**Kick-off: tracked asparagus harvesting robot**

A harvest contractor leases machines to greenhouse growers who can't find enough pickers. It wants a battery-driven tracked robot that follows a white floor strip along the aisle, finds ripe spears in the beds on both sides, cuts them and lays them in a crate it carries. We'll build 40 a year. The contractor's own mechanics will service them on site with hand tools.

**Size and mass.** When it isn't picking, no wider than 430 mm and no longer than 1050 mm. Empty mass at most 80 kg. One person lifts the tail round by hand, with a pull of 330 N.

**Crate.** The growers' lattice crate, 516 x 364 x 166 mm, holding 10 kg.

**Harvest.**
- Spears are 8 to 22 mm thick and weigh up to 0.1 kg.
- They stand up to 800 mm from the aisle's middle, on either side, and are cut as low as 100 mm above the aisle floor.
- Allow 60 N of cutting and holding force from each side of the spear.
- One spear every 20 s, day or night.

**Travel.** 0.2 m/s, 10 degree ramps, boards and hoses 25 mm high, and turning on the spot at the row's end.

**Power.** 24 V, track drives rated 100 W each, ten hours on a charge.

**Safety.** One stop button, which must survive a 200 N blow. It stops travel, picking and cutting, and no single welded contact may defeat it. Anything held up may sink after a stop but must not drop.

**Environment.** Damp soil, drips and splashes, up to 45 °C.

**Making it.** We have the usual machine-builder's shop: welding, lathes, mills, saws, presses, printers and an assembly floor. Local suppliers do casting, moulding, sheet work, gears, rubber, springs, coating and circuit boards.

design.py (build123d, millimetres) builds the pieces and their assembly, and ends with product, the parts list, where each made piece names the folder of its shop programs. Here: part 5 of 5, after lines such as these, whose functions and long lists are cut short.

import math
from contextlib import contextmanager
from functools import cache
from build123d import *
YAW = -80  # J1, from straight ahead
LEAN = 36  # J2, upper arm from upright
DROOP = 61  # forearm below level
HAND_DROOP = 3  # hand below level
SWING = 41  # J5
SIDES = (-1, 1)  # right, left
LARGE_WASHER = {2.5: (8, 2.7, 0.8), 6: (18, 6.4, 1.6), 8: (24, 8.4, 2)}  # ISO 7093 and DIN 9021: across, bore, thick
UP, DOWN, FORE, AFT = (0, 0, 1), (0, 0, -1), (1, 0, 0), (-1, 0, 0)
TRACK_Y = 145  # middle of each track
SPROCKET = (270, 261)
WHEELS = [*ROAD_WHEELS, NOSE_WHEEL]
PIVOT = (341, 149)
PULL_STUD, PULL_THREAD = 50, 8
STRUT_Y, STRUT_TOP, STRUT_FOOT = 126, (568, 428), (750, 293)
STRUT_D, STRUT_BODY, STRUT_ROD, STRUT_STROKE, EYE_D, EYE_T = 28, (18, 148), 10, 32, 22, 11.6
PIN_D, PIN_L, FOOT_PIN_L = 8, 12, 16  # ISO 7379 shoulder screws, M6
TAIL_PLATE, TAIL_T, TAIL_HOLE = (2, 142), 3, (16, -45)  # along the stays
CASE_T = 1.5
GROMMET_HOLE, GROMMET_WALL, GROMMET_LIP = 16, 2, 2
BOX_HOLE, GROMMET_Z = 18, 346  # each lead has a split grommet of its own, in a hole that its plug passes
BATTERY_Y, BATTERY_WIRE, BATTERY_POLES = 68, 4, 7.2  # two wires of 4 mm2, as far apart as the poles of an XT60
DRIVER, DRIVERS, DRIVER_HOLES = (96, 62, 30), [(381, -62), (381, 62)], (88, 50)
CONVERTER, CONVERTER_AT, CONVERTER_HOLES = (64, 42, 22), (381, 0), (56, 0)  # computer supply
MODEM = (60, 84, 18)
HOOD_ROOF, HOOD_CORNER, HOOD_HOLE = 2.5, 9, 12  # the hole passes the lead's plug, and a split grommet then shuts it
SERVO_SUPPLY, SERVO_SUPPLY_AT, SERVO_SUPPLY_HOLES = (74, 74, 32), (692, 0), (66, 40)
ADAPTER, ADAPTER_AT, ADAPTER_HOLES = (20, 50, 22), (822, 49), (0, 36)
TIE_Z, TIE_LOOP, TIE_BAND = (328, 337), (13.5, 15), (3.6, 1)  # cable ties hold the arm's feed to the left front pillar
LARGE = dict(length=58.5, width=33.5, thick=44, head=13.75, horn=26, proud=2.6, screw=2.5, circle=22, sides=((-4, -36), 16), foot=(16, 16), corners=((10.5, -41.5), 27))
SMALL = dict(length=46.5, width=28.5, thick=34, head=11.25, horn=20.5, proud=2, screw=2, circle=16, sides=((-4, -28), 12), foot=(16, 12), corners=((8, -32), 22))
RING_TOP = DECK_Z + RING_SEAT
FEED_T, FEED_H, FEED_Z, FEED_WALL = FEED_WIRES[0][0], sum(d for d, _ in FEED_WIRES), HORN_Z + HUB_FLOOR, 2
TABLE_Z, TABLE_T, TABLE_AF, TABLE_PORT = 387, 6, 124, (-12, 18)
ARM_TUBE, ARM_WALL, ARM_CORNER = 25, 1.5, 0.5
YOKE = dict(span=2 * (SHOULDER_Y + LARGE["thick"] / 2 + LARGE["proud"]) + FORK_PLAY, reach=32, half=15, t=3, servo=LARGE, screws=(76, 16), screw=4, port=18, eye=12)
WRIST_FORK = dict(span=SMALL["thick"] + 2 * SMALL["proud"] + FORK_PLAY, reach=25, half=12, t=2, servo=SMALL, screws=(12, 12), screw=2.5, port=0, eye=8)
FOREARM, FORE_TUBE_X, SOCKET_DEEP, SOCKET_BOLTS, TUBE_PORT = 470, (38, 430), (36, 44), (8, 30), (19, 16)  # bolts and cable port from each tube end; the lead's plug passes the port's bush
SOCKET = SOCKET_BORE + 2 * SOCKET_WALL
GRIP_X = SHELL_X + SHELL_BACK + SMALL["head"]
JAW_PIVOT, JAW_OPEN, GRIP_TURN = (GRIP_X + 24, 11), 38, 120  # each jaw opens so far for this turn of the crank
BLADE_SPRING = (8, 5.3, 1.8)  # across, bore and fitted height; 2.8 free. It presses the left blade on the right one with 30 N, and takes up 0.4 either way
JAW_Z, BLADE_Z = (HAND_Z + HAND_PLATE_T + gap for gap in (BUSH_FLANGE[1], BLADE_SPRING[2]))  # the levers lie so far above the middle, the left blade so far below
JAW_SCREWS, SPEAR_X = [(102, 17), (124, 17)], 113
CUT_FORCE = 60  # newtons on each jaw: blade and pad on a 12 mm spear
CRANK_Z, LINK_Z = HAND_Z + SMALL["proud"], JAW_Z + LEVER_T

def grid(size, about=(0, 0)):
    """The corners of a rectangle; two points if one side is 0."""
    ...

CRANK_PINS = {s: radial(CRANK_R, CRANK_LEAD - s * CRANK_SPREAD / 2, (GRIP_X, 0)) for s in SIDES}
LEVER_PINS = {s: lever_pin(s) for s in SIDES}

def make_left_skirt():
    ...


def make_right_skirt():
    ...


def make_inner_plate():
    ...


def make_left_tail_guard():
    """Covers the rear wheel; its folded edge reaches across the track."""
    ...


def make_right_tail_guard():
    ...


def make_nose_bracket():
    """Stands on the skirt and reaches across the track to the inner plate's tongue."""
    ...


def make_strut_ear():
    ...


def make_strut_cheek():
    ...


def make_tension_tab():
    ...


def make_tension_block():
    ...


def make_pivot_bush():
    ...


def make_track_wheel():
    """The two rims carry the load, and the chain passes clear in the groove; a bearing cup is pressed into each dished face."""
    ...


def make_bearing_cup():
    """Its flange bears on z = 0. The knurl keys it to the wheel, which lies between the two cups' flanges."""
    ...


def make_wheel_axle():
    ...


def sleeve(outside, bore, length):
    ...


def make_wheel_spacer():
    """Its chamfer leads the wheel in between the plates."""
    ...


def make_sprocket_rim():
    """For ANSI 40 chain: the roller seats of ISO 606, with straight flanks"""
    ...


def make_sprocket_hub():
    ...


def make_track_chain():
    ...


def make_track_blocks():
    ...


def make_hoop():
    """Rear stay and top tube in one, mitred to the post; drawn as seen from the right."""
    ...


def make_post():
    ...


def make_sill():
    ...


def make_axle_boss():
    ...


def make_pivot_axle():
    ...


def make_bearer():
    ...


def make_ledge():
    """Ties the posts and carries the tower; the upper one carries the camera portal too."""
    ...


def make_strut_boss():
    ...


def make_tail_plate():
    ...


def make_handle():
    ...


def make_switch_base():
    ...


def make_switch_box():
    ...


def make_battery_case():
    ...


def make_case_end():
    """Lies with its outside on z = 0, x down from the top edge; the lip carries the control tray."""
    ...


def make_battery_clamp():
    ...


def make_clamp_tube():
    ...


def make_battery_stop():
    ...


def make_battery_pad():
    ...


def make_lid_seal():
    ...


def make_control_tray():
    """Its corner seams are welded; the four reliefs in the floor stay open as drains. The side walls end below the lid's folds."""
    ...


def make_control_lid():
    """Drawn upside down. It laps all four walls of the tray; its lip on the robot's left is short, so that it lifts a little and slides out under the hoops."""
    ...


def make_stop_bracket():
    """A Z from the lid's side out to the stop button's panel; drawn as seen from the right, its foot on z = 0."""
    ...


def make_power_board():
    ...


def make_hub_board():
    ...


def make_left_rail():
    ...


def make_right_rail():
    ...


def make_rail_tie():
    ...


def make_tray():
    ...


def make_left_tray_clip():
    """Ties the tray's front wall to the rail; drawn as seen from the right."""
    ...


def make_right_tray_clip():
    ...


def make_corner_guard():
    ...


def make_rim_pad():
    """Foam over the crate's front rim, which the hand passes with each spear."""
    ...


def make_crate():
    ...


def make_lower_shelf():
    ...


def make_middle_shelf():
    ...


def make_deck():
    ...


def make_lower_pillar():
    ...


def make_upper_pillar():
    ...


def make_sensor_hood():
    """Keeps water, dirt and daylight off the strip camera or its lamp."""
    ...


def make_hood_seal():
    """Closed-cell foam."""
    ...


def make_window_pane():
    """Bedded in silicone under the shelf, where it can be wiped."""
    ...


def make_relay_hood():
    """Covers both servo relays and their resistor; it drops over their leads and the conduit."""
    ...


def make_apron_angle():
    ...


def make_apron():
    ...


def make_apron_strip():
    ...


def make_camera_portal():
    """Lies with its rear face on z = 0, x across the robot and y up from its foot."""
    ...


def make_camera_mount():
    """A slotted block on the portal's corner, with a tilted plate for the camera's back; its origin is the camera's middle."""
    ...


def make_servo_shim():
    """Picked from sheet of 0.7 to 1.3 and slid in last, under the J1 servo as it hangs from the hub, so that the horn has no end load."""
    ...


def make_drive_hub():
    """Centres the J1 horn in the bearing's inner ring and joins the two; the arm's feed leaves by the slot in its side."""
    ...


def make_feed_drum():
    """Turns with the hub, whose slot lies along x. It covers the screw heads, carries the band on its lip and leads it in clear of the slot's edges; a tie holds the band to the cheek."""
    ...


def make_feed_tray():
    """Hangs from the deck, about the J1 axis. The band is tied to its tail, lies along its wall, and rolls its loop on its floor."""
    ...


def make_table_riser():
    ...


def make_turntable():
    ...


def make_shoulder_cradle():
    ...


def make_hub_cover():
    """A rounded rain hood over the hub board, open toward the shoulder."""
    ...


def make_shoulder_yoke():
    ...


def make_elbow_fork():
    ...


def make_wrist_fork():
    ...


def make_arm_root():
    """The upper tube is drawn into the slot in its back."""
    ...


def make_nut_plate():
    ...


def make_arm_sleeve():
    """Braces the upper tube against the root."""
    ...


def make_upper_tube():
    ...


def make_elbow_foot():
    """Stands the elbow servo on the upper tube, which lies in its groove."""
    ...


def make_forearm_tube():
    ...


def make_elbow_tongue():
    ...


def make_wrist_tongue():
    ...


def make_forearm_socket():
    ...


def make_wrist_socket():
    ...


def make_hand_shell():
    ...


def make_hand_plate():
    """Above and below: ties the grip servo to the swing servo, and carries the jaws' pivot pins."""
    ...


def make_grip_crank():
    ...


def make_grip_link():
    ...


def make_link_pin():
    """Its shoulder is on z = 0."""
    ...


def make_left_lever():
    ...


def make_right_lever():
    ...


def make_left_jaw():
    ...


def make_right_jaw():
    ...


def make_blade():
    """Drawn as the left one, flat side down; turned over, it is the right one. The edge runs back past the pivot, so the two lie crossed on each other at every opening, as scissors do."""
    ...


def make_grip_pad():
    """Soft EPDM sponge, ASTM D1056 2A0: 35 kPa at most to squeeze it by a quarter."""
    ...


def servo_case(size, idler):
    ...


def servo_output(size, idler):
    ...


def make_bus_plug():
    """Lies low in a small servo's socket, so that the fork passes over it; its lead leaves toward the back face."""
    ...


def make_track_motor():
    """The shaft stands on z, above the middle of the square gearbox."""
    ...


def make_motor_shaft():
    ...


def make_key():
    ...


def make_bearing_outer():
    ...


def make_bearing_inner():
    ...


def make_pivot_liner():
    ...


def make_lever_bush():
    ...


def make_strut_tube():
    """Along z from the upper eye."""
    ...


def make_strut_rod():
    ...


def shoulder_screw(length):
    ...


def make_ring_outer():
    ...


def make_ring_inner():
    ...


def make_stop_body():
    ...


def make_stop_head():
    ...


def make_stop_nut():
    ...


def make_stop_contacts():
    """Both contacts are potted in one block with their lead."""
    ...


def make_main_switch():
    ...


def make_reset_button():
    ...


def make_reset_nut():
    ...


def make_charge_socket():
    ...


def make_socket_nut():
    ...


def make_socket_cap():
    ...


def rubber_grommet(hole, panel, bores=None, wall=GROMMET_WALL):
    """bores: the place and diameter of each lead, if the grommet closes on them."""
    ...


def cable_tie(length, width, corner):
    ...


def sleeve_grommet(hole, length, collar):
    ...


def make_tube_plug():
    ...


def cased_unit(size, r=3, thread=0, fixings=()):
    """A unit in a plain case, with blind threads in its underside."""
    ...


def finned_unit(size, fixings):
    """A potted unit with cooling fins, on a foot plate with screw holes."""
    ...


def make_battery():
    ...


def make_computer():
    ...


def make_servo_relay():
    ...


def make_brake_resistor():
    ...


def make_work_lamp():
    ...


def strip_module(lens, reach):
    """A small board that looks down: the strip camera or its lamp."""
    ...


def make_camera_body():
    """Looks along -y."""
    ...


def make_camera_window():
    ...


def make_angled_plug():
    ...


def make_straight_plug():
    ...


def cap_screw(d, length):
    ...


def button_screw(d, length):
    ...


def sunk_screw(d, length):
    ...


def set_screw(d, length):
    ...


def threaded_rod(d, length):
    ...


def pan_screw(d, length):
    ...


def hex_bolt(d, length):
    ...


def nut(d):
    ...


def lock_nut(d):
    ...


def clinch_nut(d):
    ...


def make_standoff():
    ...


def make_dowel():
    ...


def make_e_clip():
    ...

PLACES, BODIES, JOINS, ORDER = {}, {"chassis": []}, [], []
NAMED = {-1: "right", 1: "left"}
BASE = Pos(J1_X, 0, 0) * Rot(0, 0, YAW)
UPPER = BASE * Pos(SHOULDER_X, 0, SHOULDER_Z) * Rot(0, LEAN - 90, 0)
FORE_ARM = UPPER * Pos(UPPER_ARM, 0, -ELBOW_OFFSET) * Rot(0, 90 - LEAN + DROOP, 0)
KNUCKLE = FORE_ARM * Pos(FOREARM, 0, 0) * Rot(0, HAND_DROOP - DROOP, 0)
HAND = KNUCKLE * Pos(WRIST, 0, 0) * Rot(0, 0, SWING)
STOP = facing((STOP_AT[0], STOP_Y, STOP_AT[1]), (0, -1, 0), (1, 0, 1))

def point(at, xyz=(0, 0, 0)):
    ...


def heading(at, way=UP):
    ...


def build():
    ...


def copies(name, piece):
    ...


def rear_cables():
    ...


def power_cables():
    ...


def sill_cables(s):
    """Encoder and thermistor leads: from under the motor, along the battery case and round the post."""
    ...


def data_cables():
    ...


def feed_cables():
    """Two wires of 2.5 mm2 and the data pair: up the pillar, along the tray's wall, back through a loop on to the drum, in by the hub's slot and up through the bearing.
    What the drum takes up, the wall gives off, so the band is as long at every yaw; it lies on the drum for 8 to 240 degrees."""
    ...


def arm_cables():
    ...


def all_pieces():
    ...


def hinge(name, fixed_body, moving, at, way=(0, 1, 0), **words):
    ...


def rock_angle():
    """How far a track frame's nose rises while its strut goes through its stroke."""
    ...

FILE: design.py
def mechanism():
    fold, pitch = 90 - LEAN + DROOP, HAND_DROOP - DROOP
    joints = [
        hinge("base", "chassis", "turntable", BASE * Pos(0, 0, RING_TOP), UP, range=[-180 - YAW, 180 - YAW]),
        hinge("shoulder", "turntable", "upper arm", UPPER, range=[-90 - LEAN, 90 - LEAN]),
        hinge("elbow", "upper arm", "forearm", FORE_ARM, range=[10 - fold, 160 - fold]),
        hinge("wrist pitch", "forearm", "wrist", KNUCKLE, range=[-100 - pitch, 100 - pitch]),
        hinge("wrist swing", "wrist", "hand", HAND, UP, range=[-90 - SWING, 90 - SWING]),
        hinge("grip", "hand", "crank", HAND * Pos(GRIP_X, 0, CRANK_Z), UP, range=[0, GRIP_TURN]),
    ]
    drives = [
        {"joint": "base", "by": ["Large servo-1", "Large horn-1"], "rated": 4, "peak": 10, "speed": 90},
        {"joint": "shoulder", "by": ["Large servo-2", "Large horn-2"], "rated": 8, "peak": 20, "speed": 60},
        {"joint": "elbow", "by": ["Elbow servo-1", "Elbow horn-1"], "rated": 4, "peak": 10, "speed": 90},
        {"joint": "wrist pitch", "by": ["Wrist servo-1", "Wrist horn-1"], "rated": 1.6, "peak": 4, "speed": 150},
        {"joint": "wrist swing", "by": ["Wrist horn-2", "Wrist servo-2"], "rated": 1.6, "peak": 4, "speed": 150},
        {"joint": "grip", "by": ["Grip servo-1", "Grip horn-1"], "rated": 1.6, "peak": 4, "speed": 150},
    ]
    loops, stops, couples = [], [], []
    for k, s in enumerate(SIDES, 1):
        side, frame, strut = NAMED[s], f"{NAMED[s]} frame", [f"Strut tube-{k}", f"Strut rod-{k}"]
        top, foot = (Pos(x, s * STRUT_Y, z) for x, z in (STRUT_TOP, STRUT_FOOT))
        joints += [
            hinge(f"{side} jaw", "hand", f"{side} jaw", HAND * Pos(JAW_PIVOT[0], s * JAW_PIVOT[1], JAW_Z), UP),
            hinge(f"{side} link", "crank", f"{side} link", HAND * Pos(*CRANK_PINS[s], LINK_Z + 1), UP),
            hinge(f"{side} rock", "chassis", frame, Pos(PIVOT[0], s * TRACK_Y, PIVOT[1]), (0, -1, 0), range=[0, rock_angle()], holds_by=strut),
            hinge(f"{side} strut swing", "chassis", f"{side} strut", top),
            {**hinge(f"{side} strut stroke", f"{side} strut", f"{side} strut rod", foot, top.position - foot.position), "type": "slide", "range": [0, STRUT_STROKE]},
            hinge(f"{side} track", frame, f"{side} sprocket", Pos(SPROCKET[0], s * TRACK_Y, SPROCKET[1])),
        ]
        loops += [{"between": [f"{side} link", f"{side} jaw"], "at": point(HAND, (*LEVER_PINS[s], LINK_Z + 1)), "axis": heading(HAND)},
                  {"between": [f"{side} strut rod", frame], "at": point(foot), "axis": [0, 1, 0]}]
        stops += [{"joint": f"{side} rock", "at": end, "between": strut} for end in (0, rock_angle())]
        drives.append({"joint": f"{side} track", "by": [f"Track motor-{k}", f"Motor shaft-{k}"], "rated": 14, "peak": 17, "speed": 300, "brake": True})
        for n, (x, z) in enumerate(WHEELS, 1):
            name, copy = f"{side} wheel {n}", f"Track wheel-{n + (k - 1) * len(WHEELS)}"
            joints.append(hinge(name, frame, name, Pos(x, s * TRACK_Y, z)))
            couples.append({"follows": name, "drive": f"{side} track", "between": [copy, f"Sprocket rim-{k}"], "belt": f"Track chain-{k}"})
    return {"joints": joints, "loops": loops, "stops": stops, "couples": couples, "drives": drives}


SHOW = [
    {"move": {"shoulder": -57, "elbow": -8, "wrist pitch": 68, "wrist swing": -SWING}, "seconds": 1.2},  # lifts the cut spear
    {"move": {"base": -93}, "seconds": 1.1},
    {"move": {"shoulder": -67, "elbow": 14, "wrist pitch": 140}, "seconds": 0.7},  # down into the crate
    {"move": {"grip": GRIP_TURN}, "seconds": 1},
    {"move": {"shoulder": -57, "elbow": -8, "wrist pitch": 68}, "seconds": 0.7},
    {"move": {"base": 0, "right track": 240, "left track": 240}, "seconds": 1.2},
    {"move": {"shoulder": 0, "elbow": 0, "wrist pitch": 0, "wrist swing": 0}, "seconds": 1.2},
    {"move": {"grip": 0}, "seconds": 1},  # grips and cuts
]

if __name__ == "__main__":
    build()
    assembly = Compound(children=[
        *copies("Ledge", make_ledge()),  # Ledge
        *copies("Post", make_post()),  # Post
        *copies("Hoop", make_hoop()),  # Hoop
        *copies("Sill", make_sill()),  # Sill
        *copies("Axle boss", make_axle_boss()),  # Axle boss
        *copies("Strut boss", make_strut_boss()),  # Strut boss
        *copies("Bearer", make_bearer()),  # Bearer
        *copies("Tail plate", make_tail_plate()),  # Tail plate
        *copies("Handle", make_handle()),  # Handle
        *copies("Switch base", make_switch_base()),  # Switch base
        *copies("Tube plug", make_tube_plug()),  # Tube plug
        *copies("Tail grommet", rubber_grommet(GROMMET_HOLE, TAIL_T)),  # Tail grommet
        *copies("Pivot axle", make_pivot_axle()),  # Pivot axle
        *copies("Battery case", make_battery_case()),  # Battery case
        *copies("Case end", make_case_end()),  # Case end
        *copies("Battery stop", make_battery_stop()),  # Battery stop
        *copies("Battery pad", make_battery_pad()),  # Battery pad
        *copies("Blind grommet", rubber_grommet(BOX_HOLE, CASE_T, [])),  # Blind grommet
        *copies("Battery grommet", rubber_grommet(BOX_HOLE, CASE_T, [(s * BATTERY_POLES / 2, BATTERY_WIRE) for s in SIDES])),  # Battery grommet
        *copies("Lower shelf", make_lower_shelf()),  # Lower shelf
        *copies("Computer", make_computer()),  # Computer
        *copies("Modem", cased_unit(MODEM)),  # Modem
        *copies("Sensor hood", make_sensor_hood()),  # Sensor hood
        *copies("Hood seal", make_hood_seal()),  # Hood seal
        *copies("Hood grommet", rubber_grommet(HOOD_HOLE, HOOD_ROOF, [(0, 3)], 1.5)),  # Hood grommet
        *copies("Window pane", make_window_pane()),  # Window pane
        *copies("Strip camera", strip_module(14, 14)),  # Strip camera
        *copies("Strip lamp", strip_module(16, 5)),  # Strip lamp
        *copies("Lower pillar", make_lower_pillar()),  # Lower pillar
        *copies("Apron angle", make_apron_angle()),  # Apron angle
        *copies("Apron", make_apron()),  # Apron
        *copies("Apron strip", make_apron_strip()),  # Apron strip
        *copies("Middle shelf", make_middle_shelf()),  # Middle shelf
        *copies("Servo shim", make_servo_shim()),  # Servo shim
        *copies("Washer M2.5x8", sleeve(*LARGE_WASHER[2.5])),  # Washer M2.5x8
        *copies("Large servo", servo_case(LARGE, False)),  # Large servo
        *copies("Large horn", servo_output(LARGE, False)),  # Large horn
        *copies("Servo supply", finned_unit(SERVO_SUPPLY, SERVO_SUPPLY_HOLES)),  # Servo supply
        *copies("Bus adapter", cased_unit(ADAPTER, 2, 3, grid(ADAPTER_HOLES))),  # Bus adapter
        *copies("Work lamp", make_work_lamp()),  # Work lamp
        *copies("Servo relay", make_servo_relay()),  # Servo relay
        *copies("Brake resistor", make_brake_resistor()),  # Brake resistor
        *copies("Relay hood", make_relay_hood()),  # Relay hood
        *copies("Upper pillar", make_upper_pillar()),  # Upper pillar
        *copies("Deck", make_deck()),  # Deck
        *copies("Slewing outer ring", make_ring_outer()),  # Slewing outer ring
        *copies("Slewing inner ring", make_ring_inner()),  # Slewing inner ring
        *copies("Drive hub", make_drive_hub()),  # Drive hub
        *copies("Feed drum", make_feed_drum()),  # Feed drum
        *copies("Feed tray", make_feed_tray()),  # Feed tray
        *copies("Feed tie", cable_tie(FEED_T + FEED_WALL, FEED_H + FEED_WALL, 0.1)),  # Feed tie
        *copies("Cable tie", cable_tie(*TIE_LOOP, 2)),  # Cable tie
        *copies("Inner plate", make_inner_plate()),  # Inner plate
        *copies("Right skirt", make_right_skirt()),  # Right skirt
        *copies("Pivot bush", make_pivot_bush()),  # Pivot bush
        *copies("Nose bracket", make_nose_bracket()),  # Nose bracket
        *copies("Strut ear", make_strut_ear()),  # Strut ear
        *copies("Strut cheek", make_strut_cheek()),  # Strut cheek
        *copies("Tension tab", make_tension_tab()),  # Tension tab
        *copies("Pivot liner", make_pivot_liner()),  # Pivot liner
        *copies("Right tail guard", make_right_tail_guard()),  # Right tail guard
        *copies("Track wheel", make_track_wheel()),  # Track wheel
        *copies("Bearing cup", make_bearing_cup()),  # Bearing cup
        *copies("Wheel axle", make_wheel_axle()),  # Wheel axle
        *copies("Bearing outer ring", make_bearing_outer()),  # Bearing outer ring
        *copies("Bearing inner ring", make_bearing_inner()),  # Bearing inner ring
        *copies("Wheel spacer", make_wheel_spacer()),  # Wheel spacer
        *copies("Tension block", make_tension_block()),  # Tension block
        *copies("Track motor", make_track_motor()),  # Track motor
        *copies("Motor shaft", make_motor_shaft()),  # Motor shaft
        *copies("Key", make_key()),  # Key
        *copies("Sprocket hub", make_sprocket_hub()),  # Sprocket hub
        *copies("Sprocket rim", make_sprocket_rim()),  # Sprocket rim
        *copies("Washer M6x18", sleeve(*LARGE_WASHER[6])),  # Washer M6x18
        *copies("Track chain", make_track_chain()),  # Track chain
        *copies("Track blocks", make_track_blocks()),  # Track blocks
        *copies("Strut tube", make_strut_tube()),  # Strut tube
        *copies("Strut rod", make_strut_rod()),  # Strut rod
        *copies("Strut pin", shoulder_screw(PIN_L)),  # Strut pin
        *copies("Foot pin", shoulder_screw(FOOT_PIN_L)),  # Foot pin
        *copies("Washer M8x24", sleeve(*LARGE_WASHER[8])),  # Washer M8x24
        *copies("Left skirt", make_left_skirt()),  # Left skirt
        *copies("Left tail guard", make_left_tail_guard()),  # Left tail guard
        *copies("Camera portal", make_camera_portal()),  # Camera portal
        *copies("Camera mount", make_camera_mount()),  # Camera mount
        *copies("Depth camera", make_camera_body()),  # Depth camera
        *copies("Camera window", make_camera_window()),  # Camera window
        *copies("Straight plug", make_straight_plug()),  # Straight plug
        *copies("Angled plug", make_angled_plug()),  # Angled plug
        *copies("Table riser", make_table_riser()),  # Table riser
        *copies("Turntable", make_turntable()),  # Turntable
        *copies("Table bush", sleeve_grommet(TABLE_PORT[1], TABLE_T, 1.5)),  # Table bush
        *copies("Standoff", make_standoff()),  # Standoff
        *copies("Hub board", make_hub_board()),  # Hub board
        *copies("Shoulder cradle", make_shoulder_cradle()),  # Shoulder cradle
        *copies("Hub cover", make_hub_cover()),  # Hub cover
        *copies("Arm root", make_arm_root()),  # Arm root
        *copies("Shoulder yoke", make_shoulder_yoke()),  # Shoulder yoke
        *copies("Yoke grommet", rubber_grommet(YOKE["port"], YOKE["t"])),  # Yoke grommet
        *copies("Upper tube", make_upper_tube()),  # Upper tube
        *copies("Nut plate", make_nut_plate()),  # Nut plate
        *copies("Arm sleeve", make_arm_sleeve()),  # Arm sleeve
        *copies("Elbow foot", make_elbow_foot()),  # Elbow foot
        *copies("Elbow servo", servo_case(LARGE, True)),  # Elbow servo
        *copies("Elbow horn", servo_output(LARGE, True)),  # Elbow horn
        *copies("Elbow fork", make_elbow_fork()),  # Elbow fork
        *copies("Elbow tongue", make_elbow_tongue()),  # Elbow tongue
        *copies("Forearm socket", make_forearm_socket()),  # Forearm socket
        *copies("Forearm tube", make_forearm_tube()),  # Forearm tube
        *copies("Wrist tongue", make_wrist_tongue()),  # Wrist tongue
        *copies("Wrist socket", make_wrist_socket()),  # Wrist socket
        *copies("Wrist servo", servo_case(SMALL, True)),  # Wrist servo
        *copies("Wrist horn", servo_output(SMALL, True)),  # Wrist horn
        *copies("Bus plug", make_bus_plug()),  # Bus plug
        *copies("Tube bush", sleeve_grommet(TUBE_PORT[1], (SOCKET - ARM_TUBE) / 2 + ARM_WALL, 1)),  # Tube bush
        *copies("Wrist fork", make_wrist_fork()),  # Wrist fork
        *copies("Fork bush", sleeve_grommet(WRIST_FORK["eye"], WRIST_FORK["t"], 1)),  # Fork bush
        *copies("Hand shell", make_hand_shell()),  # Hand shell
        *copies("Grip servo", servo_case(SMALL, False)),  # Grip servo
        *copies("Grip horn", servo_output(SMALL, False)),  # Grip horn
        *copies("Hand plate", make_hand_plate()),  # Hand plate
        *copies("Dowel", make_dowel()),  # Dowel
        *copies("Grip crank", make_grip_crank()),  # Grip crank
        *copies("Left jaw", make_left_jaw()),  # Left jaw
        *copies("Grip pad", make_grip_pad()),  # Grip pad
        *copies("Left lever", make_left_lever()),  # Left lever
        *copies("Lever bush", make_lever_bush()),  # Lever bush
        *copies("Blade", make_blade()),  # Blade
        *copies("Link pin", make_link_pin()),  # Link pin
        *copies("E-clip", make_e_clip()),  # E-clip
        *copies("Grip link", make_grip_link()),  # Grip link
        *copies("Right jaw", make_right_jaw()),  # Right jaw
        *copies("Right lever", make_right_lever()),  # Right lever
        *copies("Blade spring", sleeve(*BLADE_SPRING)),  # Blade spring
        *copies("Battery", make_battery()),  # Battery
        *copies("Battery clamp", make_battery_clamp()),  # Battery clamp
        *copies("Clamp tube", make_clamp_tube()),  # Clamp tube
        *copies("Control tray", make_control_tray()),  # Control tray
        *copies("Box grommet", rubber_grommet(BOX_HOLE, CASE_T, [(0, 4)])),  # Box grommet
        *copies("Power grommet", rubber_grommet(BOX_HOLE, CASE_T, [(0, 6)])),  # Power grommet
        *copies("Track driver", finned_unit(DRIVER, DRIVER_HOLES)),  # Track driver
        *copies("Computer supply", finned_unit(CONVERTER, CONVERTER_HOLES)),  # Computer supply
        *copies("Power board", make_power_board()),  # Power board
        *copies("Control lid", make_control_lid()),  # Control lid
        *copies("Lid seal", make_lid_seal()),  # Lid seal
        *copies("Stop bracket", make_stop_bracket()),  # Stop bracket
        *copies("Stop button", make_stop_body()),  # Stop button
        *copies("Stop head", make_stop_head()),  # Stop head
        *copies("Stop nut", make_stop_nut()),  # Stop nut
        *copies("Stop contacts", make_stop_contacts()),  # Stop contacts
        *copies("Switch box", make_switch_box()),  # Switch box
        *copies("Main switch", make_main_switch()),  # Main switch
        *copies("Reset button", make_reset_button()),  # Reset button
        *copies("Reset nut", make_reset_nut()),  # Reset nut
        *copies("Charge socket", make_charge_socket()),  # Charge socket
        *copies("Socket nut", make_socket_nut()),  # Socket nut
        *copies("Socket cap", make_socket_cap()),  # Socket cap
        *copies("Tray", make_tray()),  # Tray
        *copies("Right rail", make_right_rail()),  # Right rail
        *copies("Right tray clip", make_right_tray_clip()),  # Right tray clip
        *copies("Left rail", make_left_rail()),  # Left rail
        *copies("Left tray clip", make_left_tray_clip()),  # Left tray clip
        *copies("Rail tie", make_rail_tie()),  # Rail tie
        *copies("Corner guard", make_corner_guard()),  # Corner guard
        *copies("Crate", make_crate()),  # Crate
        *copies("Rim pad", make_rim_pad()),  # Rim pad
        *copies("Button screw M2.5x5", button_screw(2.5, 5)),  # Button screw M2.5x5
        *copies("Button screw M3x6", button_screw(3, 6)),  # Button screw M3x6
        *copies("Button screw M3x8", button_screw(3, 8)),  # Button screw M3x8
        *copies("Button screw M3x10", button_screw(3, 10)),  # Button screw M3x10
        *copies("Button screw M4x8", button_screw(4, 8)),  # Button screw M4x8
        *copies("Button screw M4x12", button_screw(4, 12)),  # Button screw M4x12
        *copies("Button screw M5x12", button_screw(5, 12)),  # Button screw M5x12
        *copies("Button screw M5x30", button_screw(5, 30)),  # Button screw M5x30
        *copies("Button screw M5x35", button_screw(5, 35)),  # Button screw M5x35
        *copies("Button screw M6x12", button_screw(6, 12)),  # Button screw M6x12
        *copies("Button screw M8x16", button_screw(8, 16)),  # Button screw M8x16
        *copies("Cap screw M2x5", cap_screw(2, 5)),  # Cap screw M2x5
        *copies("Cap screw M2x6", cap_screw(2, 6)),  # Cap screw M2x6
        *copies("Cap screw M2.5x6", cap_screw(2.5, 6)),  # Cap screw M2.5x6
        *copies("Cap screw M2.5x8", cap_screw(2.5, 8)),  # Cap screw M2.5x8
        *copies("Cap screw M2.5x10", cap_screw(2.5, 10)),  # Cap screw M2.5x10
        *copies("Cap screw M2.5x12", cap_screw(2.5, 12)),  # Cap screw M2.5x12
        *copies("Cap screw M3x6", cap_screw(3, 6)),  # Cap screw M3x6
        *copies("Cap screw M3x8", cap_screw(3, 8)),  # Cap screw M3x8
        *copies("Cap screw M3x10", cap_screw(3, 10)),  # Cap screw M3x10
        *copies("Cap screw M4x10", cap_screw(4, 10)),  # Cap screw M4x10
        *copies("Cap screw M4x12", cap_screw(4, 12)),  # Cap screw M4x12
        *copies("Cap screw M4x20", cap_screw(4, 20)),  # Cap screw M4x20
        *copies("Cap screw M4x25", cap_screw(4, 25)),  # Cap screw M4x25
        *copies("Cap screw M5x10", cap_screw(5, 10)),  # Cap screw M5x10
        *copies("Cap screw M5x12", cap_screw(5, 12)),  # Cap screw M5x12
        *copies("Cap screw M5x16", cap_screw(5, 16)),  # Cap screw M5x16
        *copies("Cap screw M6x12", cap_screw(6, 12)),  # Cap screw M6x12
        *copies("Cap screw M6x16", cap_screw(6, 16)),  # Cap screw M6x16

        *copies("Cap screw M6x20", cap_screw(6, 20)),  # Cap screw M6x20
        *copies("Cap screw M6x150", cap_screw(6, 150)),  # Cap screw M6x150
        *copies("Clinch nut M3", clinch_nut(3)),  # Clinch nut M3
        *copies("Clinch nut M4", clinch_nut(4)),  # Clinch nut M4
        *copies("Clinch nut M6", clinch_nut(6)),  # Clinch nut M6
        *copies("Countersunk screw M2.5x8", sunk_screw(2.5, 8)),  # Countersunk screw M2.5x8
        *copies("Countersunk screw M5x25", sunk_screw(5, 25)),  # Countersunk screw M5x25
        *copies("Hexagon bolt M8x25", hex_bolt(8, 25)),  # Hexagon bolt M8x25
        *copies("Nut M2.5", nut(2.5)),  # Nut M2.5
        *copies("Nut M4", nut(4)),  # Nut M4
        *copies("Nut M5", nut(5)),  # Nut M5
        *copies("Nut M6", nut(6)),  # Nut M6
        *copies("Nut M8", nut(8)),  # Nut M8
        *copies("Lock nut M5", lock_nut(5)),  # Lock nut M5
        *copies("Pan screw M3x5", pan_screw(3, 5)),  # Pan screw M3x5
        *copies("Set screw M6x6", set_screw(6, 6)),  # Set screw M6x6
        *copies("Threaded rod M5x50", threaded_rod(5, PULL_STUD)),  # Threaded rod M5x50
        *copies("Stud M6x30", set_screw(6, 30)),  # Stud M6x30
        *copies("Stud M8x25", set_screw(8, 25)),  # Stud M8x25
        *copies("Tapping screw 2.2x6.5", pan_screw(2.2, 6.5)),  # Tapping screw 2.2x6.5
        *copies("Tapping screw 2.9x13", pan_screw(2.9, 13)),  # Tapping screw 2.9x13
        *copies("Tapping screw 2.9x16", pan_screw(2.9, 16)),  # Tapping screw 2.9x16
    ])

    product = {
        "name": "Tracked asparagus harvesting robot",
        "yearly": 40,
        "pieces": all_pieces(),
        "bodies": BODIES,
        "joins": JOINS,  # every machine screw and nut also gets thread locker, which is not listed
        **mechanism(),
        "tools": [{"on": "Left jaw-1", "at": point(HAND, (SPEAR_X, 0, 0)), "payload_kg": 0.1}],
        # Rails. The battery gives 25.2 V (29.4 when full), 30 A at most, through its own fuse and two wires of 4 mm2 to the power board. It is charged at 10 A through relay K5.
        #   Control, 24 V 3 A, behind the main switch: the relays' coils, the stop circuit and the lamps (0.3 A, switched by the computer).
        #   Main rail, 24 V, behind relay K1: the computer supply (19 V 4 A).
        #   Drive rail, 24 V 30 A, behind relays K2 and K3 in series, precharged through a resistor and a PTC fuse at each reset: each track driver (7.5 A fuse) and the servo supply (15 A fuse).
        #   Servo rail, 12 V 30 A, from the servo supply through both servo relays in series to the bus adapter. USB, 5 V, from the computer: both depth cameras, strip camera, modem, bus adapter.
        # Each NC contact of the stop button lies in the coil circuit of one stop relay, and reaches an enable input on both drivers and an input of the computer; a third input reads the drive rail.
        # A stop, or the main switch, drops K2, K3 and both servo relays within 20 ms, with no timer or program between: the tracks brake, and the arm and the shear lose their power.
        # The servos have no brakes. Either servo relay, when dropped, shorts their rail through 0.22 ohm, so their motors brake the arm and it sinks slowly; the same holds if the battery's fuse opens.
        # The reset button's current passes the back contacts of K3 and K2, so nothing starts while either is welded.
        # Each servo relay's coil lies beside that of one stop relay, behind the same contact of the stop button and a transistor that the computer switches.
        # After each reset the computer closes each servo relay alone; if a servo answers, the other is welded, and the computer starts neither arm nor tracks.
        # Each track motor has one cable (three phases, Hall sensors, brake) to its driver, and two along the sill (encoder, thermistor) to the computer's inputs.
        # The drivers are chained on RS-485 and the enable pair. Each servo holds its driver and encoder, and takes 12 V and RS-485 by one four-core lead with power cores of 0.5 mm2.
        # J1 has its lead from the adapter (5 A fuse). The arm's feed (20.1 A at stall, 2.5 mm2, 25 A fuse) goes to the hub board, which has a 5 A fuse for each shoulder servo and the elbow,
        # and a 7 A fuse for wrist pitch, wrist swing and grip (6.9 A, 1 mm2 as far as the first). Their leads are spliced at the plugs, so no servo's socket carries another's current.
        # The grip servo's own current limit is set to 1.7 A (3 N m), which cuts a spear of 22; the hand bears its whole stall torque all the same.
        # Cables are tied to the frame every 100 mm and at both ends of each loop; most ties and the cables' plugs are left off
        "cables": rear_cables() + power_cables() + sill_cables(-1) + sill_cables(1) + data_cables() + feed_cables() + arm_cables(),
        "order": ORDER,  # chassis, track frames and battery case are welded and coated before anything else goes on them; here welding stands among the other steps
        "show": SHOW,
        "carries": [{"on": ["Crate-1"], "newtons": 100}],
        "spec": {
            "grams": 65000,
            "volts": 24, "watts": 100, "run_hours": 10,
            "work": [{"drive": "grip", "by": "motor", "out": "left jaw", "travel": JAW_OPEN, "newtons": 2 * CUT_FORCE * (SPEAR_X - JAW_PIVOT[0]), "rated": 1600}],  # both jaws together
            "loads": [{"on": "Handle-1", "newtons": 330, "way": UP}, {"on": "Stop head-1", "newtons": 200, "way": heading(STOP, DOWN)}],
        },
    }
